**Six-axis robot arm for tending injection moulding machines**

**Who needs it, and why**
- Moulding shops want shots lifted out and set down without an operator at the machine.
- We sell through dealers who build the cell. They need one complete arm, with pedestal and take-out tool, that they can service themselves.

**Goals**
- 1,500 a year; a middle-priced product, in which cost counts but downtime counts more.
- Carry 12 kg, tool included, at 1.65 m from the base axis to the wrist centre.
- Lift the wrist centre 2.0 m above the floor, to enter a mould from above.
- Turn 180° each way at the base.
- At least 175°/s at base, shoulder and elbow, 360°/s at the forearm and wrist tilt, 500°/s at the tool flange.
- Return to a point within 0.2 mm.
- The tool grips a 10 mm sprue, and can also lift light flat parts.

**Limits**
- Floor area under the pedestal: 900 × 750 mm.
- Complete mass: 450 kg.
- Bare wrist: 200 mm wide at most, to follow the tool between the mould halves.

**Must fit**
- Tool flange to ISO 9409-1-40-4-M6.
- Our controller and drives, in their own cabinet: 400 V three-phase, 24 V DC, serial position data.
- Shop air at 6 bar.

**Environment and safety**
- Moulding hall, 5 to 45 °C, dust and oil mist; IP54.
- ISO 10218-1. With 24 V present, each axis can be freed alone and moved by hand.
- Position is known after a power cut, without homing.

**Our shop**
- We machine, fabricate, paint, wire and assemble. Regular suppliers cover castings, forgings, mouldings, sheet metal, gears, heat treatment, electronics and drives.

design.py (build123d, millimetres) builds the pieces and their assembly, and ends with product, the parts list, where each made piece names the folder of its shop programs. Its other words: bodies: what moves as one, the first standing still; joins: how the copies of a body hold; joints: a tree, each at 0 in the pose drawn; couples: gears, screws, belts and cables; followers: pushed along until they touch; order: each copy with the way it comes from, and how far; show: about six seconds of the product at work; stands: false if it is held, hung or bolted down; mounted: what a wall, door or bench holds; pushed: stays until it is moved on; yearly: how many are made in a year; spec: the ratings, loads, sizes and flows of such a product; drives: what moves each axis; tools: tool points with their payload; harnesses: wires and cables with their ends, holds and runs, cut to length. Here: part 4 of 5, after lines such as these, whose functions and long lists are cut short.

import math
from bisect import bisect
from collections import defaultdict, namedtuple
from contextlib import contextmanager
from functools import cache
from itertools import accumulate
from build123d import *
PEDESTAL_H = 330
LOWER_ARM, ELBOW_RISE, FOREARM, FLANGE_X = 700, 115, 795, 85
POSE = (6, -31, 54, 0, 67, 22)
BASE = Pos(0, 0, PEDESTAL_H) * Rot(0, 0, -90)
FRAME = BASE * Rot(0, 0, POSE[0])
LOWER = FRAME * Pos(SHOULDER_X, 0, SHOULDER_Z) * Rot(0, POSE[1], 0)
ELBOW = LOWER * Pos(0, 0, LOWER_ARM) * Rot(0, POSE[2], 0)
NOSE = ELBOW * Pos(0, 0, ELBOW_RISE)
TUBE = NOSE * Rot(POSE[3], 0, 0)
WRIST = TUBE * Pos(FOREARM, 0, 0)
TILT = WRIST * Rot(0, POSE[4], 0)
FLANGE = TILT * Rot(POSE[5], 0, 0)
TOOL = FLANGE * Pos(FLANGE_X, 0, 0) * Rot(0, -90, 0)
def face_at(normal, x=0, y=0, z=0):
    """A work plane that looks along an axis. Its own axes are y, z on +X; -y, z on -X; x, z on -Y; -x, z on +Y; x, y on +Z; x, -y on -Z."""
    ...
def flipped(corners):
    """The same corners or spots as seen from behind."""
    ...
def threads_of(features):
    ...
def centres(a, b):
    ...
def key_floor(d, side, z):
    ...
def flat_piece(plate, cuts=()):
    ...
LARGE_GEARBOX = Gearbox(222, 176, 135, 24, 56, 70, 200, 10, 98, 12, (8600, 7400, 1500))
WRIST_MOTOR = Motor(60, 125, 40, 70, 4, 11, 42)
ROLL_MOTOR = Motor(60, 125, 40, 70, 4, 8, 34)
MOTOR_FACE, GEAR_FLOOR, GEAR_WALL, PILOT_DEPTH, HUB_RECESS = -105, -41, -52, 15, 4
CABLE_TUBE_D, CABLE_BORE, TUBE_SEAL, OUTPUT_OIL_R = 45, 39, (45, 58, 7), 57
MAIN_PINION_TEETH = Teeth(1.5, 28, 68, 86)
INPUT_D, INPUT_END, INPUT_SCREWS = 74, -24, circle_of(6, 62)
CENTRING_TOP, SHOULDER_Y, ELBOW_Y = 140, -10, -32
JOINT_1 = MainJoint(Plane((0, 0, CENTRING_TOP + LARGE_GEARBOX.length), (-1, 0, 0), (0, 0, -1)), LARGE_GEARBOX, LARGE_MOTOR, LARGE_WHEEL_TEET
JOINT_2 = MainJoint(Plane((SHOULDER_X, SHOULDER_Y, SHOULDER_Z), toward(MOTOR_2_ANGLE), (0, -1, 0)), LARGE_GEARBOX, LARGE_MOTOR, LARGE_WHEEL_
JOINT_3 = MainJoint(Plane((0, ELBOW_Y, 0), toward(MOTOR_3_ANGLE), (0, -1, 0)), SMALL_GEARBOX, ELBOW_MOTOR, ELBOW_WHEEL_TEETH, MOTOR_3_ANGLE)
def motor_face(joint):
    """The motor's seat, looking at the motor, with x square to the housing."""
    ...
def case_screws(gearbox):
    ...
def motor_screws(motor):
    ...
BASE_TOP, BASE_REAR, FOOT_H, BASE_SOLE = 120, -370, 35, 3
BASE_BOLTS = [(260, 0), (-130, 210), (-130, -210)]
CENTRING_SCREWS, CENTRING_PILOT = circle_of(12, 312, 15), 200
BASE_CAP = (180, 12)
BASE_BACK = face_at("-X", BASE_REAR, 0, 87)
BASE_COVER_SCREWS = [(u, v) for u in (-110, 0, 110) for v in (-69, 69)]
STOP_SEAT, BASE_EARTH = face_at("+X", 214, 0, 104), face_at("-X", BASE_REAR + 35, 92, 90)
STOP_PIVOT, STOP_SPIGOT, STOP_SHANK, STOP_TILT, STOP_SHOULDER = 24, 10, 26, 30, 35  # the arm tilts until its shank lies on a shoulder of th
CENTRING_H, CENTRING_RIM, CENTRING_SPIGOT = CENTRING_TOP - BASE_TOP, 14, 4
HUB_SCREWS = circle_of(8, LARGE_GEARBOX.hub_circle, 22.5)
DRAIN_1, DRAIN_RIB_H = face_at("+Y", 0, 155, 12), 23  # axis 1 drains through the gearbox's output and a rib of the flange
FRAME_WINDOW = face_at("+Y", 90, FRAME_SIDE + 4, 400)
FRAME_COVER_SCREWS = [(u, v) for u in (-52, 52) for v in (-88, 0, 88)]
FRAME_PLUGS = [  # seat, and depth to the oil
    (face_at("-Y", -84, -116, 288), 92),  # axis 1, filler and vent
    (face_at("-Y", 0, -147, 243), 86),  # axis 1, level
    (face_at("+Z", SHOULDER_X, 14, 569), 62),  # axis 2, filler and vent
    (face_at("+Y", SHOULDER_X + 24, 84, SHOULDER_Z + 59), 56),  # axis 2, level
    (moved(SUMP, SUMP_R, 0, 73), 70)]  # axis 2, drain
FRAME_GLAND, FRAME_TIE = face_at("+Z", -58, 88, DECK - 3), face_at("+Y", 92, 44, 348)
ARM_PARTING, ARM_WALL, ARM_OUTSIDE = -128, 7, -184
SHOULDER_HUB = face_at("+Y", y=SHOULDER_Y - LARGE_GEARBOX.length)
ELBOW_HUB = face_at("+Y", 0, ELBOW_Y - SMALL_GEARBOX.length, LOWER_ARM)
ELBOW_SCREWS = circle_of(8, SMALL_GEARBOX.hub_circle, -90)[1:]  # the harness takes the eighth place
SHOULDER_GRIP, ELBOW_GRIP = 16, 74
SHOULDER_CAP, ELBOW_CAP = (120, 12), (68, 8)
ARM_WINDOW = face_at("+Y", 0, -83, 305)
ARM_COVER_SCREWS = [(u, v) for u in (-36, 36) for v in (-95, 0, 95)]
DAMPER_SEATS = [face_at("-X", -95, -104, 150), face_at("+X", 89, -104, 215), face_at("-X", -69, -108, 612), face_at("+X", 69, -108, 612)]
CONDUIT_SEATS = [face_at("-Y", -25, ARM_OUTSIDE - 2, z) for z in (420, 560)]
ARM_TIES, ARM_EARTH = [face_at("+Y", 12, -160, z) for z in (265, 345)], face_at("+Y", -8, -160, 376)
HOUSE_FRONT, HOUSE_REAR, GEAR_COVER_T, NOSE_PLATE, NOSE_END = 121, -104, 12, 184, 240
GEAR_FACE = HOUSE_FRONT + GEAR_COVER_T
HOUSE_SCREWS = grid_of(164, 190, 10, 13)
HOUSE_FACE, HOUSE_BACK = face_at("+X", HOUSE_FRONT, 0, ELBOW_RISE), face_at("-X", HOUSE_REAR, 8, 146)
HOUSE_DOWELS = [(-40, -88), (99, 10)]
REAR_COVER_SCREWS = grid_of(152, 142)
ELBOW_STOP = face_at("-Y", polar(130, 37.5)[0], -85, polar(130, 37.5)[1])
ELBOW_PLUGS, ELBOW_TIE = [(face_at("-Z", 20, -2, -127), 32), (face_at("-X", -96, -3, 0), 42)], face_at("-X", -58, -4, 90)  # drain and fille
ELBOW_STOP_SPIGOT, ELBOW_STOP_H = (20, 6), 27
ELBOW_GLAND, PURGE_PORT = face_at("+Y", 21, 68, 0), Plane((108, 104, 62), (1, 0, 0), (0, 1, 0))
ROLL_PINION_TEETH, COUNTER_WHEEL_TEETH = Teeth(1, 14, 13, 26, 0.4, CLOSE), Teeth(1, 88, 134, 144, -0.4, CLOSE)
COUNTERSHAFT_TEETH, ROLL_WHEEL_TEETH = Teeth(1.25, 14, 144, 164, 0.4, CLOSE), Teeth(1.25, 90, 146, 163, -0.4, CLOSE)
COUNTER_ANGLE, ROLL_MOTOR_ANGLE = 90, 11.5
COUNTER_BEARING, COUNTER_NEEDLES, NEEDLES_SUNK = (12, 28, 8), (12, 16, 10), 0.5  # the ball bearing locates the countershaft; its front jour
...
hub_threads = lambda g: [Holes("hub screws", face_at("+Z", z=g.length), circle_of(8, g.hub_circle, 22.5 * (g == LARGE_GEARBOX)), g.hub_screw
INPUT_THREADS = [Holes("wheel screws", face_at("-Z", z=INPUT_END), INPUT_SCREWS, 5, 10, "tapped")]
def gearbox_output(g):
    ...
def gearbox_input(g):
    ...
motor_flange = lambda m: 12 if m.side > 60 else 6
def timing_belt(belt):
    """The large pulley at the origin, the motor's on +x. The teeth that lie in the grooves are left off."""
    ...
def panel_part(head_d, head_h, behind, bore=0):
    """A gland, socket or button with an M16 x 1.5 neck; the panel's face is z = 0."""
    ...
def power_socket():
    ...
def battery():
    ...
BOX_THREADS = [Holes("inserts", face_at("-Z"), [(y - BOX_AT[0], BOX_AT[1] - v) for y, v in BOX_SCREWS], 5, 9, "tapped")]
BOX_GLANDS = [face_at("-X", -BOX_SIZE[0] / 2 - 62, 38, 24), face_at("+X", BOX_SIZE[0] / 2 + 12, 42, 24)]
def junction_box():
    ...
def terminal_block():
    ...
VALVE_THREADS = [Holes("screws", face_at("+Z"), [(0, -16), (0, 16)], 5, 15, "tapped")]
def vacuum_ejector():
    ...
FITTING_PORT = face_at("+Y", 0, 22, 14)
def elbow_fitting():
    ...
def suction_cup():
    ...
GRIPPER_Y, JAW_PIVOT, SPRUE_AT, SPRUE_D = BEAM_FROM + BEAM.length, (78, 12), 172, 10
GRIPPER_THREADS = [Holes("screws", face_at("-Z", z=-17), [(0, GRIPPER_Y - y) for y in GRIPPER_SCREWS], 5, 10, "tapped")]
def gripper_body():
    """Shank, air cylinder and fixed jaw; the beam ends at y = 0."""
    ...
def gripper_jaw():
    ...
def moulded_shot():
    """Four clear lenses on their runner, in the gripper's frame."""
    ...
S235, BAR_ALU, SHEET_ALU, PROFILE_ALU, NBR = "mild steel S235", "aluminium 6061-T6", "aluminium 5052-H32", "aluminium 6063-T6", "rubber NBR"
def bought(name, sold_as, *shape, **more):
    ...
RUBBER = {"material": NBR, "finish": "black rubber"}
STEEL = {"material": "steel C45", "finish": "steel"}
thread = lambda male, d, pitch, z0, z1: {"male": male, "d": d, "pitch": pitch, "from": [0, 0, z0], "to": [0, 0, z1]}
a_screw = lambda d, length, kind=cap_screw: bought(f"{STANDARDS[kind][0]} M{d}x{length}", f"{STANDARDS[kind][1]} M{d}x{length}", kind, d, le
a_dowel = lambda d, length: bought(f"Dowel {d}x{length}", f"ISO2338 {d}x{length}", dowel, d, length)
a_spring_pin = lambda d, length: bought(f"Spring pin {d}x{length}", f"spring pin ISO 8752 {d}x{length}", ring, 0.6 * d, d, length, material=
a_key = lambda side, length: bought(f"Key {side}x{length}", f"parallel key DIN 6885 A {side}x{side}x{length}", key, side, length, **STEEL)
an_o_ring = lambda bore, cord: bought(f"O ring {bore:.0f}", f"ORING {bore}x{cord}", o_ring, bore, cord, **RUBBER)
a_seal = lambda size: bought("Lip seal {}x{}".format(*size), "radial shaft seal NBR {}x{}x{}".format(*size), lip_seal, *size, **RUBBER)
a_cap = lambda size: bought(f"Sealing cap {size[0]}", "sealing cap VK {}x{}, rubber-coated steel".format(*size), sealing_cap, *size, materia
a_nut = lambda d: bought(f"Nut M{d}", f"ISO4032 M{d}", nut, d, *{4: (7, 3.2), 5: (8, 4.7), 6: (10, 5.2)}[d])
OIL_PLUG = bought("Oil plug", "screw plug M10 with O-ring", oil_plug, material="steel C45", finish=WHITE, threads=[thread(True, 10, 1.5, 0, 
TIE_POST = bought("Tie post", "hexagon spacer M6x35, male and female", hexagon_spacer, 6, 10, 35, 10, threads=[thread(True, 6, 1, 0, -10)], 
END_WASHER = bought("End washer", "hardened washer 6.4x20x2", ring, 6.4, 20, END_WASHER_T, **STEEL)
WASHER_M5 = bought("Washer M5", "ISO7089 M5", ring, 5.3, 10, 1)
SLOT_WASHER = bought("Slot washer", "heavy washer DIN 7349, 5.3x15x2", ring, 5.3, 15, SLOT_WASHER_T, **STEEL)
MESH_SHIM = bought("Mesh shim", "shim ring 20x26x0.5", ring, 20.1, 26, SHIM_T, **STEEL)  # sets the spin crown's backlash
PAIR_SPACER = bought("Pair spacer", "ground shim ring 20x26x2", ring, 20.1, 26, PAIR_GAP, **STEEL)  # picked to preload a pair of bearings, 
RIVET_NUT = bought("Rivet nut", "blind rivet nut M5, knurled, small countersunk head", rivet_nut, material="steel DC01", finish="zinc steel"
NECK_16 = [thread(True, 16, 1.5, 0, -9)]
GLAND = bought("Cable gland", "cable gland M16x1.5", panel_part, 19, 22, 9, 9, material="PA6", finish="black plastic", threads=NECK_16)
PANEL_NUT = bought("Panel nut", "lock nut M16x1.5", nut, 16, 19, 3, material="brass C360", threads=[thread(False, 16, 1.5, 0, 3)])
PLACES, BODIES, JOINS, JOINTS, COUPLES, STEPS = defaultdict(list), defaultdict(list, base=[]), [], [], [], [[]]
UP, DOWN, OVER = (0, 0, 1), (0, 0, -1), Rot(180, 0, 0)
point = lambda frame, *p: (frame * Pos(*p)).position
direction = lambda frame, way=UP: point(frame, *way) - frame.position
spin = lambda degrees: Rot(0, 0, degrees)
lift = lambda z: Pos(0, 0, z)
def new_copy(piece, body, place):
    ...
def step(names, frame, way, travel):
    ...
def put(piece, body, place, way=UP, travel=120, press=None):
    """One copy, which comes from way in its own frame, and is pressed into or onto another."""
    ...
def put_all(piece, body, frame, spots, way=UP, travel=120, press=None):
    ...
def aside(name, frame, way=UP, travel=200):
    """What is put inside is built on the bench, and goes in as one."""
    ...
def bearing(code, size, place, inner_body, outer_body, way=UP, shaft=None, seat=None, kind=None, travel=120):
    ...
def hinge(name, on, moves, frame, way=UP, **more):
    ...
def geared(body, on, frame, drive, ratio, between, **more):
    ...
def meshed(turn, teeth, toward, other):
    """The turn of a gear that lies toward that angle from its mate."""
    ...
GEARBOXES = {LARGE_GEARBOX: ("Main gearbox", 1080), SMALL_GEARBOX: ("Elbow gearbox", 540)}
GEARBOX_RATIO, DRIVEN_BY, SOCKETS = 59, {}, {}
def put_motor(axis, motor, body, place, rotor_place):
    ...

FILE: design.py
def put_main_joint(axis, joint, link, housing, hub, socket_turn):
    """Seal, gearbox with its wheel, motor with its pinion, cable tube and V-ring. hub: the other link's seat for the output."""
    g, m, at, seat = joint.gearbox, joint.motor, link * joint.at.location, link * motor_face(joint).location
    body, other = ("frame", "base") if axis == 1 else ("frame" if axis == 2 else "elbow", "lower arm")
    (name, torque), size, shaft, rotor_body = GEARBOXES[g], "Large" if g == LARGE_GEARBOX else "Elbow", f"input {axis}", f"rotor {axis}"
    sold_as = f"hollow cycloidal gearbox {GEARBOX_RATIO}:1, {torque} Nm, with main bearings and output seal"
    out = hub * OVER * lift(-g.length)
    put(a_seal(TUBE_SEAL), body, at * lift(GEAR_FLOOR - TUBE_SEAL[2]), press=housing)
    with aside(f"gearbox {axis}", at, travel=130):
        parts = [new_copy(bought(f"{name} {part}", sold_as, shape, g, grams=grams, **STEEL, **more), on, place) for (part, shape, on, place, more), grams in zip(
            (("case", gearbox_case, body, at, {}), ("output", gearbox_output, other, out, {"threads": threads_of(hub_threads(g))}), ("input", gearbox_input, shaft, at, {"threads": threads_of(INPUT_THREADS)})), g.grams)]
        step(parts, at, UP, 0)
        put(an_o_ring(g.pilot - 4, 2.5), body, at * lift(-7.35), DOWN)
        wheel = put(f"{size} wheel", shaft, at * lift(INPUT_END - 14), DOWN)
        put_all(a_screw(5, 16), shaft, at * lift(INPUT_END - 8.5) * OVER, INPUT_SCREWS)
    put_all(a_screw(g.case_screw, 40 if g == LARGE_GEARBOX else 35), body, at * lift(g.flange_h), case_screws(g))
    spindle = at * Pos(centres(joint.wheel, MAIN_PINION_TEETH), 0, MOTOR_FACE) * spin(meshed(0, joint.wheel, 0, MAIN_PINION_TEETH))
    with aside(f"motor {axis}", seat, travel=110):
        rotor = put_motor(axis, m, body, seat * OVER * spin(socket_turn), spindle)
        put(an_o_ring(m.spigot - 0.5, 3), body, seat * lift(-1.2), DOWN)
        put(a_key(6, 32), rotor_body, spindle * key_floor(m.shaft, 6, MAIN_KEY_AT).location, press=rotor)
        pinion = put("Main pinion", rotor_body, spindle)
        put(a_screw(6, 8, set_screw), rotor_body, spindle * face_at("+Y", 0, 17.5, MAIN_KEY_AT).location)
    put_all(a_screw(m.screw, 25), body, seat * lift(motor_flange(m)), motor_screws(m), travel=220)
    with aside(f"cable tube {axis}", out, travel=140):
        tube = put(f"{size} cable tube", other, out, press=parts[1])
        for mouth in (lift(g.length + BUSH_COLLAR) * OVER, lift(GEAR_WALL - 1 - BUSH_COLLAR)):
            JOINS.append([put("Tube bush", other, out * mouth, DOWN), tube, "snap"])
    put(bought(f"V ring {g.hub}", f"V-ring seal {g.hub}", v_ring, g, **RUBBER), other, out * lift(g.case_h), press=parts[1])
    geared(shaft, body, at, f"axis {axis}", GEARBOX_RATIO * (1 if axis == 2 else -1), parts[:0:-1], unit=True)
    geared(rotor_body, body, spindle, shaft, -joint.wheel.count / MAIN_PINION_TEETH.count, [pinion, wheel])


def put_earth_screw(body, face):
    put(bought("Washer M6", "ISO7089 M6", ring, 6.4, 12, 1.6), body, face)
    return put(a_screw(6, 12), body, face * lift(1.6))


def put_end_screw(body, face):
    put(END_WASHER, body, face)
    put(a_screw(6, 16, button_screw), body, face * lift(END_WASHER_T))


def put_cover(name, body, face, spots, grip=COVER_T):
    put(f"{name} gasket", body, face, travel=20)
    put(f"{name} cover", body, face * lift(GASKET_GAP), travel=30)
    put_all(a_screw(6, 16, pan_screw), body, face * lift(GASKET_GAP + grip), spots, travel=30)


# Pedestal: MAG fillet welds.
for x, y in LEGS:
    foot = put("Pedestal foot", "base", BASE * Pos(x, y, -PEDESTAL_H))
    JOINS.append([put("Pedestal leg", "base", BASE * Pos(x, y, PEDESTAL_FOOT.thickness - PEDESTAL_H) * spin(180 * (y < 0))), foot, "weld"])
RAIL_Z = -PEDESTAL_TOP.thickness - PEDESTAL_TUBE / 2
for piece, way, legs in (("Pedestal side rail", "+X", (2, 1)), ("Pedestal side rail", "+X", (3, 4)), ("Pedestal end rail", "+Y", (3, 2)), ("Pedestal end rail", "+Y", (4, 1))):
    rail = put(piece, "base", BASE * face_at(way, *LEGS[legs[0] - 1], RAIL_Z).offset(PEDESTAL_TUBE / 2).location, (0, 1, 0))
    JOINS += [[rail, f"Pedestal leg-{k}", "weld"] for k in legs]
put("Pedestal top", "base", BASE * lift(-PEDESTAL_TOP.thickness))
JOINS += [["Pedestal top-1", f"Pedestal leg-{k}", "weld"] for k in (1, 2, 3, 4)]
put_all(bought("Locating sleeve", "locating sleeve 17x25x12", ring, 17, 24.96, 12, **STEEL), "base", BASE * lift(-4), BASE_BOLTS[1:])

# Base and frame.
with aside("foot", BASE, travel=60):
    put("Base", "base", BASE)
    BASE_EARTH_SCREW = put_earth_screw("base", BASE * BASE_EARTH.location)
    put("Centring flange", "base", BASE * lift(BASE_TOP))
    put_all(a_screw(10, 30), "base", BASE * lift(BASE_TOP + CENTRING_RIM), CENTRING_SCREWS)
    put(OIL_PLUG, "base", BASE * lift(BASE_TOP) * DRAIN_1.location)
    with aside("frame unit", BASE, travel=100):
        put("Frame", "frame", FRAME)
        for plug, _ in FRAME_PLUGS:
            put(OIL_PLUG, "frame", FRAME * plug.location)
        FRAME_POST = put(TIE_POST, "frame", FRAME * FRAME_TIE.location)
        DECK_GLAND = put(GLAND, "frame", FRAME * FRAME_GLAND.location)
        put_main_joint(1, JOINT_1, FRAME, "Frame-1", BASE * lift(CENTRING_TOP), 90)
        put_main_joint(2, JOINT_2, FRAME, "Frame-1", LOWER * SHOULDER_HUB.location, 180)
    put_all(a_screw(12, 40), "base", BASE * lift(BASE_TOP - CENTRING_SPIGOT) * OVER, HUB_SCREWS, travel=170)
    put(a_cap(BASE_CAP), "base", BASE * face_at("-Z", z=1).location, press="Base-1")
put_all(bought("Washer M16", "ISO7089 M16", ring, 17, 30, 3), "base", BASE * lift(FOOT_H), BASE_BOLTS)
for x, y in BASE_BOLTS:
    STEPS[0].append({"put": [new_copy(a_screw(16, 60), "base", BASE * Pos(x, y, FOOT_H + 3))], "path": [(0, 0, 70), direction(BASE, (2 * x, 2 * y, 0))]})
STOP = BASE * STOP_SEAT.location
with aside("stop arm unit", STOP):
    put("Stop arm", "stop arm", STOP)
    put("Stop sleeve", "stop arm", STOP * face_at("+Y", 0, STOP_ARM_L - STOP_SLEEVE.length, STOP_ARM.thickness / 2).location, press="Stop arm-1")
put(bought("Wave washer", "wave spring washer 25x34x0.4, free height 3", wave_washer, 25, 34, 0.4, STOP_WASHER_GAP + 0.2, material="spring steel", flexible=True), "base", STOP * lift(STOP_ARM.thickness - 0.2))
put("Stop pin", "base", STOP)
put(a_screw(12, 55), "base", STOP * lift(STOP_PIN_TOP))
hinge("stop arm", "base", "stop arm", STOP * lift(STOP_ARM.thickness / 2), range=[-STOP_TILT, STOP_TILT], holds_by=["Wave washer-1", "Stop arm-1"])

# Lower arm.
with aside("lower arm unit", LOWER, (0, -1, 0), 60):
    put("Lower arm", "lower arm", LOWER)
    for seat in DAMPER_SEATS:
        put("Damper", "lower arm", LOWER * seat.location)
        put(a_screw(6, 16, pan_screw), "lower arm", LOWER * seat.offset(DAMPER_SEAT_H).location)
    ARM_EARTH_SCREW = put_earth_screw("lower arm", LOWER * ARM_EARTH.location)
    ARM_POSTS = [put(TIE_POST, "lower arm", LOWER * seat.location) for seat in ARM_TIES + CONDUIT_SEATS]
put_all(a_screw(12, 35), "lower arm", LOWER * SHOULDER_HUB.offset(-SHOULDER_GRIP).location * OVER, HUB_SCREWS, travel=140)

# Elbow housing.
with aside("elbow unit", ELBOW, (0, 1, 0), 60):
    put("Elbow housing", "elbow", ELBOW)
    for plug, _ in ELBOW_PLUGS:
        put(OIL_PLUG, "elbow", ELBOW * plug.location)
    ELBOW_POST = put(TIE_POST, "elbow", ELBOW * ELBOW_TIE.location)
    MOTOR_3_GLAND = put(GLAND, "elbow", ELBOW * ELBOW_GLAND.location)
    put(bought("Air fitting", "push-in elbow fitting M6 for 10 mm hose", elbow_fitting, material="brass C360", finish="chrome", threads=[thread(True, 6, 1, 0, -6)]), "elbow", ELBOW * PURGE_PORT.location)
    put("Elbow stop pin", "elbow", ELBOW * ELBOW_STOP.location)
    put(a_screw(12, 50), "elbow", ELBOW * ELBOW_STOP.offset(ELBOW_STOP_H).location)
    put_main_joint(3, JOINT_3, ELBOW, "Elbow housing-1", LOWER * ELBOW_HUB.location, 90)
put_all(a_screw(10, 90), "lower arm", LOWER * face_at("-Y", *ELBOW_HUB.offset(-ELBOW_GRIP).origin).location, ELBOW_SCREWS)

# The forearm with its three drives.
ALONG = face_at("+X").location
FIXED, ROLLING = NOSE * ALONG, TUBE * ALONG
IDLER_TURN = 9.5 * 360 / BEVEL_TEETH - POSE[5]  # with this tooth in mesh, the teeth of both shafts stand in line, and the wrist slides on
PINION_TURNS = {5: -CROWN_RATIO * POSE[4], 6: CROWN_RATIO * (POSE[4] + IDLER_TURN)}
OUTER, INNER = (ROLLING * spin(meshed(PINION_TURNS[axis], WRIST_WHEEL_TEETH, toward, SHAFT_TEETH)) for axis, toward in ((5, 0), (6, 180)))
COUNTER_TURN = meshed(POSE[3], ROLL_WHEEL_TEETH, COUNTER_ANGLE, COUNTERSHAFT_TEETH)
COUNTER = FIXED * Pos(*COUNTER_AT) * spin(COUNTER_TURN)

with aside("forearm unit", FIXED, travel=260):
    put("Bearing housing", "elbow", FIXED)
    bearing("HK1210", COUNTER_NEEDLES, COUNTER * lift(GEAR_ROOM_END + NEEDLES_SUNK), "countershaft", "elbow", DOWN, seat="Bearing housing-1", kind="drawn cup needle roller bearing")
    for plug in NOSE_PLUGS:
        put(OIL_PLUG, "elbow", FIXED * plug.location)
    tube_bearing = lambda z, way: bearing("32912", TUBE_BEARING, FIXED * lift(z), "forearm", "elbow", way, "Forearm tube-1", "Bearing housing-1", "tapered roller bearing")
    tube_bearing(TUBE_BEARINGS_AT[1], UP)
    put(a_seal(NOSE_SEAL), "elbow", FIXED * lift(NOSE_END) * OVER, DOWN, press="Bearing housing-1")
    put("Forearm tube", "forearm", ROLLING)
    tube_bearing(TUBE_BEARINGS_AT[0], DOWN)
    put(a_seal(REAR_SEAL), "forearm", ROLLING * TUBE_BACK.offset(-REAR_SEAL[2] - 0.5).location, press="Forearm tube-1")
    put("Preload shim", "forearm", ROLLING * lift(TUBE_START - SHIM_T), DOWN)
    put("Roll wheel", "forearm", ROLLING, DOWN)
    put_all(a_screw(5, 25), "forearm", ROLLING * ROLL_WHEEL_BACK.offset(-5).location, ROLL_WHEEL_SCREWS)
    put_all(a_spring_pin(6, 24), "forearm", ROLLING * TUBE_BACK.offset(-10).location, ROLL_WHEEL_PINS, press="Forearm tube-1")
    with aside("countershaft unit", FIXED, DOWN, 80):
        put("Countershaft", "countershaft", COUNTER)
        put(a_key(5, 10), "countershaft", COUNTER * key_floor(COUNTER_SEAT, 5, COUNTER_KEY_AT).location, press="Countershaft-1")
        put("Counter wheel", "countershaft", COUNTER, DOWN, press="Countershaft-1")
        bearing("6001", COUNTER_BEARING, COUNTER * lift(GEAR_FACE - COUNTER_BEARING[2]), "countershaft", "elbow", DOWN, "Countershaft-1", "Gear cover-1")
    with aside("outer shaft unit", FIXED, travel=600):
        put("Outer shaft", "outer shaft", OUTER)
        bearing("6806", FRONT_BEARING, OUTER * lift(FRONT_BEARING_AT), "outer shaft", "forearm", UP, "Outer shaft-1", "Forearm tube-1", "sealed ball bearing")
        put(a_seal(INNER_SEAL), "outer shaft", OUTER * lift(TILT_BELT.z + 5.5), DOWN, press="Outer shaft-1")
        for z, way in ((TILT_BELT.z, DOWN), (OUTER_SHAFT_TEETH.z1 - 5, UP)):
            bearing("6800", (10, 19, 5), OUTER * lift(z), "inner shaft", "outer shaft", way, seat="Outer shaft-1")
    put(a_seal(FRONT_SEAL), "forearm", ROLLING * lift(FRONT_SEAL_AT), press="Forearm tube-1")
    bearing("6805", (25, 37, 7), OUTER * lift(GEAR_FACE - 7), "outer shaft", "elbow", DOWN, "Outer shaft-1", "Gear cover-1")
    with aside("inner shaft unit", FIXED, travel=620):
        put("Inner shaft", "inner shaft", INNER)
        put("Shaft gear", "inner shaft", INNER * lift(SHAFT_GEAR_AT))
        put(a_spring_pin(3, 18), "inner shaft", INNER * lift(SHAFT_GEAR_AT) * SHAFT_PIN.offset(-18).location, press="Shaft gear-1")
    put_all(a_dowel(6, 30), "elbow", FIXED * lift(GEAR_FACE - 20), HOUSE_DOWELS, DOWN, press="Bearing housing-1")
    put("Gear cover", "elbow", FIXED * lift(HOUSE_FRONT), DOWN)  # warmed to 90 C, so that it slides over its bearings
    put(a_seal(OUTER_SEAL), "elbow", FIXED * lift(HOUSE_FRONT + 0.5), DOWN, press="Gear cover-1")
    REARWARD = FIXED * lift(HOUSE_FRONT) * COVER_BACK.location
    put_all(a_screw(5, 20), "elbow", REARWARD, flipped(GEAR_COVER_SCREWS))
    place = FIXED * Pos(*ROLL_MOTOR_AT, HOUSE_FRONT)
    spindle = place * spin(meshed(COUNTER_TURN, COUNTER_WHEEL_TEETH, ROLL_MOTOR_ANGLE, ROLL_PINION_TEETH))
    with aside("motor 4", FIXED, DOWN, 80):
        put_motor(4, ROLL_MOTOR, "elbow", place * spin(180), spindle)
        put(an_o_ring(41, 3), "elbow", place * lift(1.2))
        put("Roll pinion", "rotor 4", spindle)
        put(a_spring_pin(3, 12), "rotor 4", spindle * ROLL_PIN.offset(-12).location, press="Roll pinion-1")
    put_all(a_screw(4, 12), "elbow", place * OVER * lift(6), motor_screws(ROLL_MOTOR), travel=140)
    geared("countershaft", "elbow", COUNTER * lift(150), "axis 4", -ROLL_WHEEL_TEETH.count / COUNTERSHAFT_TEETH.count, ["Countershaft-1", "Roll wheel-1"])
    geared("rotor 4", "elbow", spindle, "countershaft", -COUNTER_WHEEL_TEETH.count / ROLL_PINION_TEETH.count, ["Roll pinion-1", "Counter wheel-1"])
    BELT_DRIVES = [(5, "Tilt", "outer shaft", OUTER * lift(TILT_BELT.z), TILT_BELT), (6, "Spin", "inner shaft", INNER * lift(SPIN_BELT.z), SPIN_BELT)]
    for (axis, name, shaft, place, belt), (d, side, z, length, cuts) in zip(BELT_DRIVES, ((25, 4, TILT_KEY_AT, 12, TILT_PULLEY_CUTS), (10, 3, SPIN_KEY_AT, 10, SPIN_PULLEY_CUTS))):
        put(a_key(side, length), shaft, place * key_floor(d, side, z).location, travel=8, press=f"{shaft.capitalize()}-1")
        put(f"{name} pulley", shaft, place, DOWN)
        put(a_screw(5, 6, set_screw), shaft, place * key_floor(d, side, cuts[1].at.origin.Z).offset(side + 6).location, travel=60 if axis == 5 else 30)
        put(bought(f"{name} belt", f"timing belt HTD {belt.length}-5M-{BELT_W}", timing_belt, belt, material="rubber CR", finish="black rubber"), "elbow", FIXED * lift(belt.z + 1) * spin(belt.toward), DOWN)
        put(f"{name} rim", shaft, place * lift(-1), DOWN)
        put_all(a_screw(3, 6, button_screw), shaft, place * lift(-1) * OVER, RIM_SCREWS)
    put_all(a_screw(5, 16, set_screw), "elbow", REARWARD * lift(9.6), flipped(PILLARS))
    put_all("Pillar", "elbow", REARWARD, flipped(PILLARS))
    MOTOR_PULLEYS = {}
    for axis, name, shaft, _, belt in BELT_DRIVES:
        place = FIXED * Pos(*motor_at(belt), MOTOR_PLATE_AT)
        with aside(f"motor {axis}", FIXED, DOWN, 80):
            rotor = put_motor(axis, WRIST_MOTOR, "elbow", place * spin(180 if axis == 5 else 90), place)
            put(a_key(4, 28), f"rotor {axis}", place * key_floor(WRIST_MOTOR.shaft, 4, WRIST_KEY_AT).location, press=rotor)
            MOTOR_PULLEYS[axis] = put("Motor pulley", f"rotor {axis}", FIXED * Pos(*motor_at(belt), belt.z - 1 + MOTOR_PULLEY_W) * OVER, DOWN, press=rotor), place
            put(f"{name} motor plate", "elbow", FIXED * lift(MOTOR_PLATE_AT))
            put_all(a_screw(4, 12), "elbow", place * OVER * lift(6), motor_screws(WRIST_MOTOR), travel=140)
        put_all(SLOT_WASHER, "elbow", REARWARD * lift(PILLAR_H + MOTOR_PLATE_T), flipped(belt.pillars))
        put_all(a_screw(5, 20), "elbow", REARWARD * lift(PILLAR_H + MOTOR_PLATE_T + SLOT_WASHER_T), flipped(belt.pillars), travel=140)
put_all(a_screw(10, 70), "elbow", FIXED * lift(NOSE_PLATE - 13), HOUSE_SCREWS, travel=90)

# Wrist.
DRUM, SPINDLE = TILT * Rot(-90, 0, 0), FLANGE * ALONG
IDLER, CROWN = TILT * face_at("+Y").location * spin(IDLER_TURN), TILT * face_at("-Y").location
PINIONS = {axis: WRIST * face_at("+X", y=y).location * spin(PINION_TURNS[axis]) for axis, y in ((5, -PINION_Y), (6, PINION_Y))}
tapered = lambda *fit: bearing("32004", WRIST_BEARING, *fit, "tapered roller bearing")
trunnion_bearing = lambda place, trunnion: bearing("71813", TRUNNION_BEARING, place * lift(TRUNNION_BEARING_AT), "tilt", "forearm", DOWN, trunnion, "Wrist housing-1", "angular contact ball bearing")
with aside("wrist", WRIST, (1, 0, 0), 80):  # the housing is warmed to 90 C, so that its bearings slide in
    put("Wrist housing", "forearm", WRIST)
    for plug in WRIST_PLUGS:
        put(OIL_PLUG, "forearm", WRIST * plug.location)
    put("Wrist damper", "forearm", WRIST * Pos(WRIST_DAMPER_X, 0, -WRIST_DAMPER_L / 2), press="Wrist housing-1")
    for way in ("-Y", "+Y"):
        put(a_seal(TILT_SEAL), "forearm", WRIST * face_at(way).offset(TILT_SEAL_AT).location, press="Wrist housing-1")
    with aside("tilt unit", WRIST, (1, 0, 0), 160):
        put("Tilt body", "tilt", DRUM)
        put(OIL_PLUG, "tilt", DRUM * TILT_PLUG.location)
    put("Trunnion shim", "tilt", CROWN * lift(TILT_W / 2))
    with aside("tilt trunnion unit", CROWN, travel=80):
        trunnion_bearing(CROWN, put("Tilt trunnion", "tilt", CROWN))
    put_all(a_dowel(6, 55), "tilt", CROWN * lift(CROWN_BACK - 55), CROWN_DOWELS, press="Tilt body-1")
    with aside("idler unit", DRUM, travel=80):
        trunnion_bearing(DRUM, put("Spin trunnion", "tilt", DRUM))
        idler_bearing = lambda z, way: bearing("7004", IDLER_BEARING, IDLER * lift(z), "idler", "tilt", way, "Idler bevel-1", "Spin trunnion-1", "angular contact ball bearing")
        idler_bearing(IDLER_BEARINGS_AT[0], DOWN)
        put("Idler bevel", "idler", IDLER, DOWN)
        put(PAIR_SPACER, "idler", IDLER * lift(IDLER_BEARINGS_AT[1] - PAIR_GAP))
        idler_bearing(IDLER_BEARINGS_AT[1], UP)
    put_all(a_screw(4, 40), "tilt", DRUM * lift(IDLER_END + 2), IDLER_SCREWS)
    put("Flange shim", "tilt", TILT * ALONG * lift(TILT_NOSE.origin.X))
    with aside("flange unit", SPINDLE, travel=90):
        put("Flange housing", "tilt", TILT * ALONG)
        tapered(SPINDLE * lift(FLANGE_BEARINGS_AT[1]), "flange", "tilt", UP, "Tool flange-1", "Flange housing-1")
        put(a_seal(FLANGE_SEAL), "tilt", TILT * ALONG * lift(FLANGE_BACK - 1) * OVER, DOWN, press="Flange housing-1")
        with aside("flange with dowel", SPINDLE, travel=120):
            put("Tool flange", "flange", SPINDLE)
            put(a_dowel(6, 12), "flange", SPINDLE * Pos(*FLANGE_DOWEL[0], FLANGE_X - 7), press="Tool flange-1")
        put(PAIR_SPACER, "flange", SPINDLE * lift(FLANGE_BEARINGS_AT[1] - PAIR_GAP), DOWN)
        tapered(SPINDLE * lift(FLANGE_BEARINGS_AT[0]), "flange", "tilt", DOWN, "Tool flange-1", "Flange housing-1")
        put("Flange bevel", "flange", SPINDLE, DOWN, press="Tool flange-1")
        put_end_screw("flange", SPINDLE * lift(BEVEL_DISH) * OVER)
    put_all(a_screw(6, 20), "tilt", TILT * ALONG * lift(HOUSING_FOOT[1]), HOUSING_SCREWS)
    for axis, place in PINIONS.items():
        with aside(f"pinion unit {axis}", place, DOWN, 110):
            shaft = put("Pinion shaft", f"pinion {axis}", place)
            tapered(place * lift(PINION_BEARINGS_AT[0]), f"pinion {axis}", "forearm", DOWN, shaft, "Wrist housing-1")
            put("Pinion spacer", f"pinion {axis}", place * lift(PINION_BEARINGS_AT[1] + WRIST_BEARING[2]), DOWN)
            tapered(place * lift(PINION_BEARINGS_AT[1]), f"pinion {axis}", "forearm", DOWN, shaft, "Wrist housing-1")
        put(bought("Bearing shim", "shim ring DIN 988 30x42x0.5", ring, 30, 41.9, SHIM_T, **STEEL), "forearm", place * lift(WRIST_REAR), DOWN)  # the sealing plate preloads the pair through it
    put_all(a_dowel(6, 20), "forearm", WRIST * WRIST_BACK.offset(-9).location, WRIST_DOWELS, press="Wrist housing-1")
    put("Sealing plate", "forearm", WRIST * WRIST_BACK.location)
    # Each crown is shimmed to 0.01 of backlash and the flange housing likewise; no bearing is disturbed to change a shim.
    put("Trunnion shim", "tilt", CROWN * lift(CROWN_WEB - SHIM_T))
    put("Tilt crown", "tilt", CROWN)
    put_all(a_screw(6, 55), "tilt", CROWN * lift(CROWN_BACK), CROWN_SCREWS)
    put(MESH_SHIM, "idler", IDLER * lift(IDLER_END))
    put("Spin crown", "idler", IDLER, press="Idler bevel-1")
    put_end_screw("idler", IDLER * lift(SPIN_HUB[1]))
    for way in ("-Y", "+Y"):
        side = WRIST * face_at(way).offset(CHEEK_Y).location
        with aside(f"side cover {way}", side, travel=60):
            put("Side cover", "forearm", side)
            put(an_o_ring(CROWN_BORE - 4, 2.5), "forearm", side * lift(-5.65), DOWN)
        put_all(a_screw(4, 12, sunk_screw), "forearm", side * lift(SIDE_COVER_T - 0.12), SIDE_COVER_SCREWS)
    geared("idler", "tilt", IDLER * lift(IDLER_BEARINGS_AT[1]), "axis 6", -1, ["Idler bevel-1", "Flange bevel-1"])
    # Pinion 6 really turns with the idler plus axis 5, and both belts also with axis 4; each couple names only its main driver
    for (axis, place), (_, name, shaft, *_) in zip(PINIONS.items(), BELT_DRIVES):
        body, pinion, end = f"pinion {axis}", f"Pinion shaft-{axis - 4}", place * lift(PINION_BEARINGS_AT[1] - WRIST_WHEEL_L)
        put(a_key(5, 20), body, place * key_floor(WRIST_WHEEL_BORE, 5, PINION_KEY_AT).location, travel=15, press=pinion)
        wheel = put("Wrist wheel", body, *((end, DOWN) if axis == 5 else (place * lift(PINION_BEARINGS_AT[1]) * OVER, UP)), press=pinion)
        put_end_screw(body, end * OVER)
        geared(body, "forearm", place * lift(-100), *(("axis 5", -CROWN_RATIO, [pinion, "Tilt crown-1"]) if axis == 5 else ("idler", CROWN_RATIO, [pinion, "Spin crown-1"])))
        geared(shaft, "forearm", ROLLING * lift(FRONT_BEARING_AT + 3), body, -WRIST_WHEEL_TEETH.count / SHAFT_TEETH.count, ["Outer shaft-1" if axis == 5 else "Shaft gear-1", wheel])
        geared(f"rotor {axis}", "elbow", MOTOR_PULLEYS[axis][1], shaft, None, [MOTOR_PULLEYS[axis][0], f"{name} pulley-1"], belt=f"{name} belt-1")
for u, v in WRIST_SCREWS:
    screw = new_copy(a_screw(8, 40), "forearm", ROLLING * Pos(u, v, TUBE_END - TUBE_SCREW_GRIP) * OVER)
    STEPS[0].append({"put": [screw], "path": [direction(ROLLING, (0, 0, -70)), direction(ROLLING, (0, 3 * v, 0))]})
FOREARM_POST = put(TIE_POST, "forearm", ROLLING * FOREARM_TIE.location)

# Electronics: the tray hangs on the base cover and slides in with it.
PANEL = BASE * BASE_BACK.offset(GASKET_GAP + COVER_T).location
TRAY = BASE * Pos(BASE_REAR - GASKET_GAP, 0, TRAY_Z)
LUG_AT, LUG_T = 5.3, 0.8
behind = lambda spot, gap=0: PANEL * Pos(*spot, -COVER_T - gap) * OVER
put("Base gasket", "base", BASE * BASE_BACK.location)
with aside("base panel", PANEL, travel=220):
    put("Base cover", "base", PANEL * lift(-COVER_T))
    put(bought("Power socket", "heavy-duty bulkhead connector size 16B, 40 poles and earth, 500 V 16 A, with key pin and gasket", power_socket, material="aluminium A380", finish="grey paint", grams=260), "base", PANEL * Pos(*POWER_AT))
    put_all(a_screw(4, 12), "base", PANEL * lift(4), POWER_SCREWS)
    for spot in POWER_SCREWS:
        put(a_nut(4), "base", behind(spot))
    put(bought("Signal socket", "panel socket M12, 8 poles", panel_part, 12, 16, 12, material="brass C360", finish="chrome", threads=NECK_16), "base", PANEL * Pos(*SIGNAL_AT))
    put(PANEL_NUT, "base", behind(SIGNAL_AT))
    for spot in BUTTONS_AT:
        put("Button guard", "base", PANEL * Pos(*spot))
        put(bought("Brake button", "push button switch 16 mm, 24 V 5 A, momentary", panel_part, 14, 11, 24, material="PA6", finish="black plastic", threads=NECK_16), "base", PANEL * Pos(*spot, 2))
        put(PANEL_NUT, "base", behind(spot))
    EARTH_STUD = put(a_screw(5, 20), "base", PANEL * Pos(*EARTH_AT))  # the cover is masked here, and under the tray, when it is painted
    put(bought("Toothed washer", "toothed lock washer DIN 6798 A 5.3", ring, 5.3, 10, 0.6, material="spring steel", finish="zinc steel"), "base", behind(EARTH_AT))
    put(a_nut(5), "base", behind(EARTH_AT, 0.6))
    with aside("tray unit", TRAY, (1, 0, 0), 60):
        put("Tray", "base", TRAY)
        put_all(bought("Standoff", f"STANDOFF M3x{STANDOFF_H}", ring, 3, 4.2, STANDOFF_H), "base", TRAY, TRAY_STANDOFFS, DOWN, press="Tray-1")
        BASE_POST = put(TIE_POST, "base", TRAY * Pos(*TRAY_POST, TRAY_T))
        put(a_nut(6), "base", TRAY * Pos(*TRAY_POST) * OVER)
    put(bought("Warning plate", "aluminium plate 156x36x1, printed: Axes 2 and 3, arm drops! Hang the forearm from a hoist first", flat_piece, WARNING_PLATE, material=SHEET_ALU, finish="#f2c400 paint"), "base", PANEL)
    put_all(a_screw(5, 12), "base", PANEL * lift(WARNING_PLATE.thickness), TRAY_SCREWS)
    for spot in TRAY_SCREWS:
        put(a_nut(5), "base", behind(spot, TRAY_T))
    put("Measuring board", "base", TRAY * Pos(*MEASURING_BOARD_AT, STANDOFF_H), travel=20)
    put("Brake board", "base", TRAY * Pos(*BRAKE_BOARD_AT, STANDOFF_H))
    put(bought("Battery", "lithium primary battery pack 7.2 V, two cells, with protection and a 3-pole lead", battery, material="PVC", finish="blue plastic", grams=120), "base", TRAY * Pos(*BATTERY_AT, STANDOFF_H), travel=20)
    put_all(a_screw(3, 6), "base", TRAY * lift(STANDOFF_H + 1.6), TRAY_STANDOFFS, travel=20)
    put(WASHER_M5, "base", behind(EARTH_AT, LUG_AT + LUG_T), travel=20)  # washer and second nut clamp the earth lug
    put(a_nut(5), "base", behind(EARTH_AT, LUG_AT + LUG_T + 1), travel=20)
put_all(a_screw(6, 16, pan_screw), "base", PANEL, BASE_COVER_SCREWS)

# Covers and caps close after the harness.
WINDOW = FRAME * FRAME_WINDOW.location
put("Frame gasket", "frame", WINDOW, travel=20)
with aside("frame cover unit", WINDOW, travel=30):
    put("Frame cover", "frame", WINDOW * lift(GASKET_GAP))
    COVER_GLAND = put(GLAND, "frame", WINDOW * Pos(*COVER_GLAND_AT, GASKET_GAP + COVER_T))
    put(PANEL_NUT, "frame", WINDOW * Pos(*COVER_GLAND_AT, GASKET_GAP) * OVER)
put_all(a_screw(6, 16, pan_screw), "frame", WINDOW * lift(GASKET_GAP + COVER_T), FRAME_COVER_SCREWS, travel=30)
put_cover("Arm", "lower arm", LOWER * ARM_WINDOW.location, ARM_COVER_SCREWS)
put_cover("Rear", "elbow", ELBOW * HOUSE_BACK.location, REAR_COVER_SCREWS, REAR_COVER_LUG)
for size, z in ((SHOULDER_CAP, 0), (ELBOW_CAP, LOWER_ARM)):
    put(a_cap(size), "lower arm", LOWER * face_at("-Y", 0, ARM_OUTSIDE, z).location, press="Lower arm-1")

# Tool.
NECK, FRONT = SPINDLE * lift(FLANGE_X) * OVER, TOOL * face_at("+X", 50, 0, BEAM_Z).location
GRIPPER, LENGTHWISE = TOOL * Pos(0, GRIPPER_Y, BEAM_Z), Rot(-90, 0, 0)
with aside("tool mount", TOOL, DOWN, 40):
    put("Adapter", "flange", TOOL)
    put("Tool neck", "flange", NECK)
    put_all(a_screw(6, 16, button_screw), "flange", NECK * lift(-10.5), NECK_SCREWS)
put_all(a_screw(6, 20), "flange", NECK * lift(4 - NECK_H) * OVER, FLANGE_SCREWS)
with aside("tool", TOOL, DOWN, 30):
    put("Lower rail", "flange", TOOL * Pos(35, RAIL_FROM, BEAM_Z - RAIL_V) * LENGTHWISE)
    put_all("Tool upright", "flange", TOOL * lift(BEAM_Z - TOOL_UPRIGHT.length / 2), [(35, y) for y in UPRIGHTS])
    put("Upper rail", "flange", TOOL * Pos(35, RAIL_FROM, BEAM_Z + RAIL_V) * LENGTHWISE, (0, -1, 0))
    put(bought("Vacuum ejector", "vacuum ejector with four push-in ports, 6 bar", vacuum_ejector, material="PA6", finish="#2a49b8 plastic", grams=90, threads=threads_of(VALVE_THREADS)),
        "flange", EJECTOR := TOOL * Pos(35, sum(VALVE_SCREWS) / 2, BEAM_Z + RAIL_V - 15), (1, 0, 0))
    for length, spots in ((12, UPRIGHTS), (16, VALVE_SCREWS)):
        put_all(a_screw(5, length), "flange", TOOL * lift(BEAM_Z + RAIL_V - 12), [(35, y) for y in spots])
    put_all(a_screw(5, 12), "flange", TOOL * lift(BEAM_Z - RAIL_V + 12) * OVER, [(35, -y) for y in UPRIGHTS])
    for rail, spots, v in (("Lower rail-1", LOWER_RAIL_NUTS, -RAIL_V), ("Upper rail-1", UPPER_RAIL_NUTS, RAIL_V)):
        JOINS += [[name, rail, "stake"] for name in put_all(RIVET_NUT, "flange", FRONT, [(y, v) for y in spots])]
    put("Corner plate", "flange", FRONT)
    put("Middle plate", "flange", FRONT)
    put("Box plate", "flange", FRONT)
    put(bought("Terminal block", "sensor distributor block, 4 ports", terminal_block, material="PA6", finish="white plastic"), "flange", FRONT * Pos(*TERMINAL_AT, 3))
    put_all(a_screw(5, 12), "flange", FRONT * lift(3), CORNER_PLATE_SCREWS + MIDDLE_PLATE_SCREWS + BOX_PLATE.holes[0][1][:2])
    put_all(a_screw(5, 16), "flange", FRONT * lift(6), TERMINAL_SCREWS)
    put(bought("Junction box", "junction box 150x108x56 with terminals, brass inserts and glands", junction_box, material="ABS", finish="#dfe2d6 plastic", grams=320, threads=threads_of(BOX_THREADS)), "flange", BOX := FRONT * Pos(*BOX_AT, 3))
    put_all(a_screw(5, 10), "flange", FRONT * Rot(0, 180, 0), flipped(BOX_SCREWS))
    CUPS = [TOOL * face_at("-X", 20, y, BEAM_Z + v).location * spin(180 * (y < -700)) for y in UPRIGHTS[3::2] for v in UPRIGHT_HOLES[::3]]
    for place in CUPS:
        put(bought("Suction cup", "bellows suction cup 30 on an M5 holder with side port", suction_cup, material=BAR_ALU, finish="grey plastic", grams=18, threads=[thread(True, 5, 0.8, 0, -8)]), "flange", place)
    put("Beam", "flange", TOOL * Pos(0, BEAM_FROM, BEAM_Z) * LENGTHWISE, (-1, 0, 0))
    put_all(a_screw(5, 12), "flange", TOOL * face_at("-X", BEAM.w / 2 - BEAM.wall, 0, BEAM_Z).location, [(-y, v) for y in UPRIGHTS[:3] for v in UPRIGHT_HOLES[1:3]])
    sold_as = "pneumatic sprue gripper, single-acting cylinder 32, 6 bar"
    GRIPPER_PARTS = [new_copy(bought("Gripper body", sold_as, gripper_body, material=BAR_ALU, finish="#55524c paint", grams=380, threads=threads_of(GRIPPER_THREADS)), "flange", GRIPPER),
                     new_copy(bought("Gripper jaw", sold_as, gripper_jaw, material=BAR_ALU, finish="aluminium", grams=30), "jaw", GRIPPER)]
    step(GRIPPER_PARTS, GRIPPER, (0, 1, 0), 70)
    put_all(a_screw(5, 10), "flange", TOOL * lift(BEAM_Z - 20) * OVER, [(0, -y) for y in GRIPPER_SCREWS])
put_all(a_screw(6, 16), "flange", TOOL * lift(ADAPTER_FOOT - BEAM.wall) * OVER, BEAM_SCREWS)
hinge("gripper", "flange", "jaw", GRIPPER * Pos(0, *JAW_PIVOT), (1, 0, 0), range=[0, 20])
put(bought("Moulded shot", "the moulder's shot: four clear lenses on their runner", moulded_shot, material="PC", finish="clear", prop=True), "flange", GRIPPER, (0, 1, 0))


# ---------------------------------------------------------------- wiring
# The controller stands in its own cabinet, with the six drivers, the brake contactor and the stop button that cuts both.
#   400 V, three phases and earth to each motor: power socket pins 1 to 24; 7, 7, 4, 1.5, 1.5 and 1.5 A, three times that at peak.
#   24 V, 3 A for the brakes: pins 25 to 27 to the brake board, whose J2 feeds each brake; each button frees its own axis only.
#   24 V, 0.3 A and RS-422: signal socket to the measuring board, whose J3 and J4 read the resolvers through their own plugs; the board earths the cables' screens to the tray.
#   7.2 V from the battery pulses the resolvers and keeps the turn counters while the controller is off.
#   Earth: the socket's two leading contacts to base and base cover, pin 30 to the lower arm; frame and elbow housing through their motors.
#   The tool's air, 6 bar from the cell's valves, and its 24 V signals come through the conduit outside; a red hose keeps the arm at 0.2 bar against dust.
RAILS, THIN = (7, 7, 4, 1.5, 1.5, 1.5), "0.5 mm2 PTFE"
X, Y = (1, 0, 0), (0, 1, 0)
through = lambda frame, *spots: [point(frame, *spot) for spot in spots]
tie = lambda post, frame, at, along: {"tie": post, "at": point(frame, *at), "along": direction(frame, along)}
gripped = lambda gland, place: {"by": gland, "at": point(place, 0, 0, 8), "along": direction(place)}
end = lambda on, by, place, **more: {"on": on, "by": by, "at": place.position, "out": direction(place), "row": direction(place, X), **more}
earth_lug = lambda screw, face, way: {**end(screw, "ring M6", face), "out": direction(face, way), "row": direction(face)}
ON_BENCH = {"after": "Battery-1"}
on_board = lambda board, ref: {"board": f"{board} board-1", "ref": ref, "keyed": "label", **ON_BENCH}
taped, sleeved, braided, twisted, in_conduit, in_spiral = (lambda *via, cover=cover: {"via": list(via), "cover": cover} for cover in ("tape", "sleeve", "braid", "twisted", "conduit 29", "blue spiral"))

hose = lambda d, colour, a, b: {"kind": f"{colour} PU hose {d}x{d * 5 / 8:g}", "d": d, "from": a, "to": b}


def contacts(pins):
    insert = PANEL * Pos(*POWER_AT, -18) * OVER
    spots = {str(pin): {"PE1": (-38, 0), "PE2": (38, 0)}.get(pin) or (7 * ((pin - 1) // 4) - 31.5, 7 * ((pin - 1) % 4) - 10.5) for pin in pins}
    middle = sum(map(Vector, spots.values()), Vector()) / len(spots)
    return end("Power socket-1", "ferrule", insert * Pos(middle), pins={pin: point(insert, *spot) for pin, spot in spots.items()})


def motor_wires(axis):
    size, motor = "1.5 mm2 PTFE" if axis < 4 else THIN, f"motor {axis}"
    return [*([net, f"power.{4 * axis - 3 + k}", f"{motor}.{k + 1}", f"{size} 600 V {colour}", RAILS[axis - 1] * (k < 3)]
              for k, (net, colour) in enumerate(((f"U{axis}", "brown"), (f"V{axis}", "black"), (f"W{axis}", "grey"), ("PE", "green-yellow")))),
            [f"BRAKE{axis}", f"brakes.{axis}", f"{motor}.5", f"{THIN} red", 0.75], ["GND", f"brakes.{axis + 6}", f"{motor}.6", f"{THIN} blue", 0.75]]


def resolver_cable(axis):
    plug, first = "resolvers 1-3" if axis < 4 else "resolvers 4-6", 4 * ((axis - 1) % 3) + 1
    cores = [("EXC", 0, "white"), ("GND", 12, "brown"), (f"SIN{axis}", 1, "green"), ("MID", 13, "yellow"), (f"COS{axis}", 2, "grey"), ("MID", 14, "pink"), ("SHIELD", 3, "drain")]
    return {"kind": "6x0.14 screened robot cable", "d": 4.4, "from": plug, "to": f"resolver {axis}", "cores": [[net, str(first + pin), str(k + 1), colour, 0.02] for k, (net, pin, colour) in enumerate(cores)]}


def motor_plugs(axis):
    kinds = ("M23 6", "M12 8") if axis < 4 else ("Mini-Fit 2x3", "Micro-Fit 2x4")  # 630 V and 600 V for power and brake
    return {f"{name} {axis}": end(DRIVEN_BY[axis][0], by, place, fitted_in_place=axis < 4, keyed="numbered sleeve") for name, by, place in zip(("motor", "resolver"), kinds, SOCKETS[axis])}


ARM_HARNESS = {
    "name": "Arm", "after": "@base panel",
    "ends": {"power": contacts([*range(1, 25), 30]) | ON_BENCH, "arm earth": earth_lug(ARM_EARTH_SCREW, LOWER * ARM_EARTH.location, Y),
             "brakes": on_board("Brake", "J2"), "resolvers 1-3": on_board("Measuring", "J3"), "resolvers 4-6": on_board("Measuring", "J4"),
             **{name: plug for axis in SOCKETS for name, plug in motor_plugs(axis).items()}},
    "holds": {"base": tie(BASE_POST, TRAY, (TRAY_POST[0], TRAY_POST[1] - 15, 28), X) | ON_BENCH, "frame": tie(FRAME_POST, FRAME, (107, 62, 348), UP),
              "arm low": tie(ARM_POSTS[0], LOWER, (-1.5, -137, 265), UP), "arm high": tie(ARM_POSTS[1], LOWER, (-1.5, -137, 345), UP), "elbow": tie(ELBOW_POST, ELBOW, (-81, 9.5, 90), UP),
              "gland 1": gripped(DECK_GLAND, FRAME * FRAME_GLAND.location), "gland 2": gripped(COVER_GLAND, WINDOW * Pos(*COVER_GLAND_AT, 4.5)), "gland 3": gripped(MOTOR_3_GLAND, ELBOW * ELBOW_GLAND.location)},
    "runs": [["power", 160, "base"], ["brakes", 180, *through(BASE, (-250, 56, 100), (-280, 25, 78)), "base"],
             ["resolvers 1-3", 235, *through(BASE, (-262, -62, 108), (-305, -20, 88), (-275, 4, 68)), "base"],
             ["resolvers 4-6", 230, *through(BASE, (-256, -26, 116), (-298, -14, 108), (-280, 4, 72)), "base"],
             braided("base", 595, *through(BASE, (-130, 5, 50), (-40, 0, 48), (0, 0, 110)), *through(FRAME, (-3, -3, 245), (25, 22, 285), (85, 58, 300)), "frame"),
             taped("frame", 350, *through(FRAME, (78, 58, 392), (46, 58, 355), (40, 66, 286), (0, 100, 260), (-46, 94, 264)), "gland 1"), sleeved("gland 1", 105, "motor 1"), ["gland 1", 125, "resolver 1"],
             taped("frame", 290, *through(FRAME, (88, 50, 395), (72, 54, 432)), "gland 2"), sleeved("gland 2", 100, "motor 2"), ["gland 2", 125, "resolver 2"],
             braided("frame", 575, *through(FRAME, (108, 70, 400), (128, 70, 434), (151, 35, 447)), *through(LOWER, (0, -90, 0), (0, -140, 50), (0, -130, 170)), "arm low"), ["arm low", 80, "arm high"],
             ["arm high", 135, point(LOWER, -12, -150, 432), "arm earth"],
             braided("arm high", 700, *through(LOWER, (0, -130, 590), (0, -150, 665), (0, -105, 701)), *through(ELBOW, (3, 10, 0), (-28, 50, 6), (-62, 38, 34)), "elbow"),
             taped("elbow", 330, *through(ELBOW, (-62, 0, 130), (-30, 8, 122), (-22, 14, 84), (-62, 24, 44), (-30, 28, 10), (12, 32, 0)), "gland 3"),
             sleeved("gland 3", 225, *through(ELBOW, (-5, 120, 0), (-70, 112, -3), (-100, 140, -5)), "motor 3"), ["gland 3", 220, *through(ELBOW, (-4, 126, 12), (-56, 138, 22), (-78, 172, 12)), "resolver 3"],
             taped("elbow", 160, *through(ELBOW, (-78, 20, 145), (-60, 52, 176)), "motor 4"), ["elbow", 140, *through(ELBOW, (-70, 14, 145), (-50, 34, 172)), "resolver 4"],
             taped("elbow", 125, *through(ELBOW, (-88, 2, 128), (-102, -20, 152)), "motor 5"), ["elbow", 145, *through(ELBOW, (-90, -2, 128), (-108, -34, 150)), "resolver 5"],
             taped("elbow", 160, *through(ELBOW, (-82, 12, 132), (-108, 26, 146), (-108, 40, 121)), "motor 6"), ["elbow", 220, *through(ELBOW, (-74, 2, 140), (-92, 0, 178), (-116, 24, 170), (-102, 40, 141)), "resolver 6"]],
    "wires": [*(wire for axis in SOCKETS for wire in motor_wires(axis)), ["PE", "power.30", "arm earth.1", "1.5 mm2 PTFE 600 V green-yellow", 0]],
    "cables": [resolver_cable(axis) for axis in SOCKETS]}


def panel_harness(name, a, b, run, size, *wires):
    return {"name": name, **ON_BENCH, "ends": {"a": a, "b": b}, "runs": [twisted("a", *run, "b") if len(wires) > 1 else ["a", *run, "b"]],
            "wires": [[net, f"a.{p}", f"b.{q}", f"{size} {colour}", amps] for net, p, q, colour, amps in wires]}


BUTTON_HARNESS = {
    "name": "Buttons", **ON_BENCH,
    "ends": {"board": on_board("Brake", "J3"), **{f"button {k}": end(f"Brake button-{k}", "solder", behind(spot, 19), pitch=6) for k, spot in enumerate(BUTTONS_AT, 1)}},
    "holds": {"fan": {"at": point(BASE, -322, 60, 122), "along": direction(BASE, (1, 0.5, 0.5))}},
    "runs": [taped("fan", 80, "board"), *(twisted(f"button {k}", length, "fan") for k, length in enumerate((60, 60, 75, 105, 135, 165), 1))],
    "wires": [wire for k in SOCKETS for wire in (["FUSED", f"board.{k + 6}", f"button {k}.1", "0.5 mm2 red", 0.75], [f"FEED{k}", f"board.{k}", f"button {k}.2", "0.5 mm2 orange", 0.75])]}
PANEL_HARNESSES = [
    panel_harness("Brake supply", contacts((25, 26, 27)), on_board("Brake", "J1"), [135], "0.75 mm2", ("+24V", 25, 1, "red", 3), ("RELEASE", 26, 2, "orange", 3), ("GND", 27, 3, "blue", 3)),
    panel_harness("Earth", contacts(["PE2"]), {**end(EARTH_STUD, "ring M5", behind(EARTH_AT, LUG_AT)), "out": direction(PANEL, (-1, 0, 0)), "row": direction(PANEL, DOWN)}, [90], "2.5 mm2", ("PE", "PE2", 1, "green-yellow", 0)),
    panel_harness("Base earth", contacts(["PE1"]), earth_lug(BASE_EARTH_SCREW, BASE * BASE_EARTH.location, X), [120], "2.5 mm2", ("PE", "PE1", 1, "green-yellow", 0)) | {"after": "Base gasket-1"},
    panel_harness("Signal", end("Signal socket-1", "lead", behind(SIGNAL_AT, 9), pitch=1.6), on_board("Measuring", "J1"), [85], "AWG24",
                  *((net, k + 1, k + 1, colour, 0.3) for k, (net, colour) in enumerate(zip("+24V GND RX+ RX- TX+ TX-".split(), "white brown green yellow grey pink".split())))),
    panel_harness("Battery", end("Battery-1", "lead", TRAY * Pos(*BATTERY_AT, STANDOFF_H + 23), pitch=2), on_board("Measuring", "J2"), [90], "AWG24", ("BAT", 1, 1, "red", 0.05), ("GND", 2, 3, "black", 0.05))]

ejector_port = lambda way, y: end("Vacuum ejector-1", "fitting", EJECTOR * face_at(way, 0, y, -19).offset(22).location)
DRESS_PACK = {
    "name": "Dress pack",
    "ends": {"cell": {"by": "open", "at": point(BASE, -400, -800, 60 - PEDESTAL_H), "out": direction(BASE, (0.8, 0.4, 0.2))}, "purge": end("Air fitting-1", "fitting", ELBOW * PURGE_PORT.location * FITTING_PORT.location),
             "box": end("Junction box-1", "lead", BOX * BOX_GLANDS[1].location), "ejector": ejector_port("+X", 20), "gripper": end("Gripper body-1", "fitting", GRIPPER * face_at("-Z", 0, 40, -27).location)},
    "holds": {"arm low": tie(ARM_POSTS[2], LOWER, (-49, -210, 420), (0.35, 0, 1)), "arm high": tie(ARM_POSTS[3], LOWER, (-49, -210, 560), UP),
              "forearm": tie(FOREARM_POST, TUBE, (608, 19, 75), (0.7, 0.7, -0.1)), "neck": tie("Beam-1", TOOL, (31, 0, -104), Y), "corner": tie("Tool upright-1", TOOL, (40, -236, -135), UP),
              "beam": tie("Beam-1", TOOL, (-25, -85, -84), Y), "beam end": tie("Beam-1", TOOL, (-25, 110, -84), Y)},
    "runs": [in_conduit("cell", 2020, *through(BASE, (150, -480, -290), (250, -360, -40), (200, -270, 250)), "arm low", 142, "arm high"),
             in_conduit("arm high", 1470, point(LOWER, -50, -215, 720), *through(NOSE, (-60, -200, 60), (-10, -150, 200), (130, -85, 200), (250, -55, 110), (400, -25, 70)), "forearm"),
             ["arm high", 690, point(LOWER, -15, -222, 690), *through(ELBOW, (70, -200, 85), (140, -135, 70), (135, -60, 10), (115, 50, -14), (108, 112, -8)), "purge"],
             # The loop under the wrist, holds the slack for axis 6. With axis 5 near its end the long tool turns into
             # the forearm and would trap the hoses: the ranges are the bare robot's, and the controller must narrow them for this tool
             in_spiral("forearm", 1060, *through(TUBE, (690, 90, 56), (765, 128, 0)), *through(TOOL, (5, 150, -5), (50, 130, -90), (110, 80, -190), (150, 130, -250), (130, 195, -180), (60, 110, -106)), "neck"),
             in_spiral("neck", 310, *through(TOOL, (45, -120, -160), (45, -195, -195)), "corner"),
             ["corner", 700, *through(TOOL, (70, -205, -65), (80, -135, -40), (80, -50, -70), (85, -25, -125), (88, -70, -180), (88, -150, -198), (85, -220, -160), (80, -265, -100)), "box"],
             ["corner", 505, *through(TOOL, (15, -240, -40), (8, -310, -4), (25, -380, 24), (50, -455, 6), (95, -520, -35)), "ejector"],
             ["corner", 290, *through(TOOL, (15, -220, -30), (-15, -160, -40)), "beam"], in_spiral("beam", 200, "beam end"),
             ["beam end", 480, *through(TOOL, (-34, 175, -140), (-15, 150, -230), (0, 230, -240)), "gripper"]],
    "cables": [hose(10, "red", "cell", "purge"), hose(8, "blue", "cell", "ejector"), hose(8, "blue", "cell", "gripper"), {"kind": "grey 8x0.25 robot cable", "d": 8, "from": "cell", "to": "box", "amps": 0.5}]}
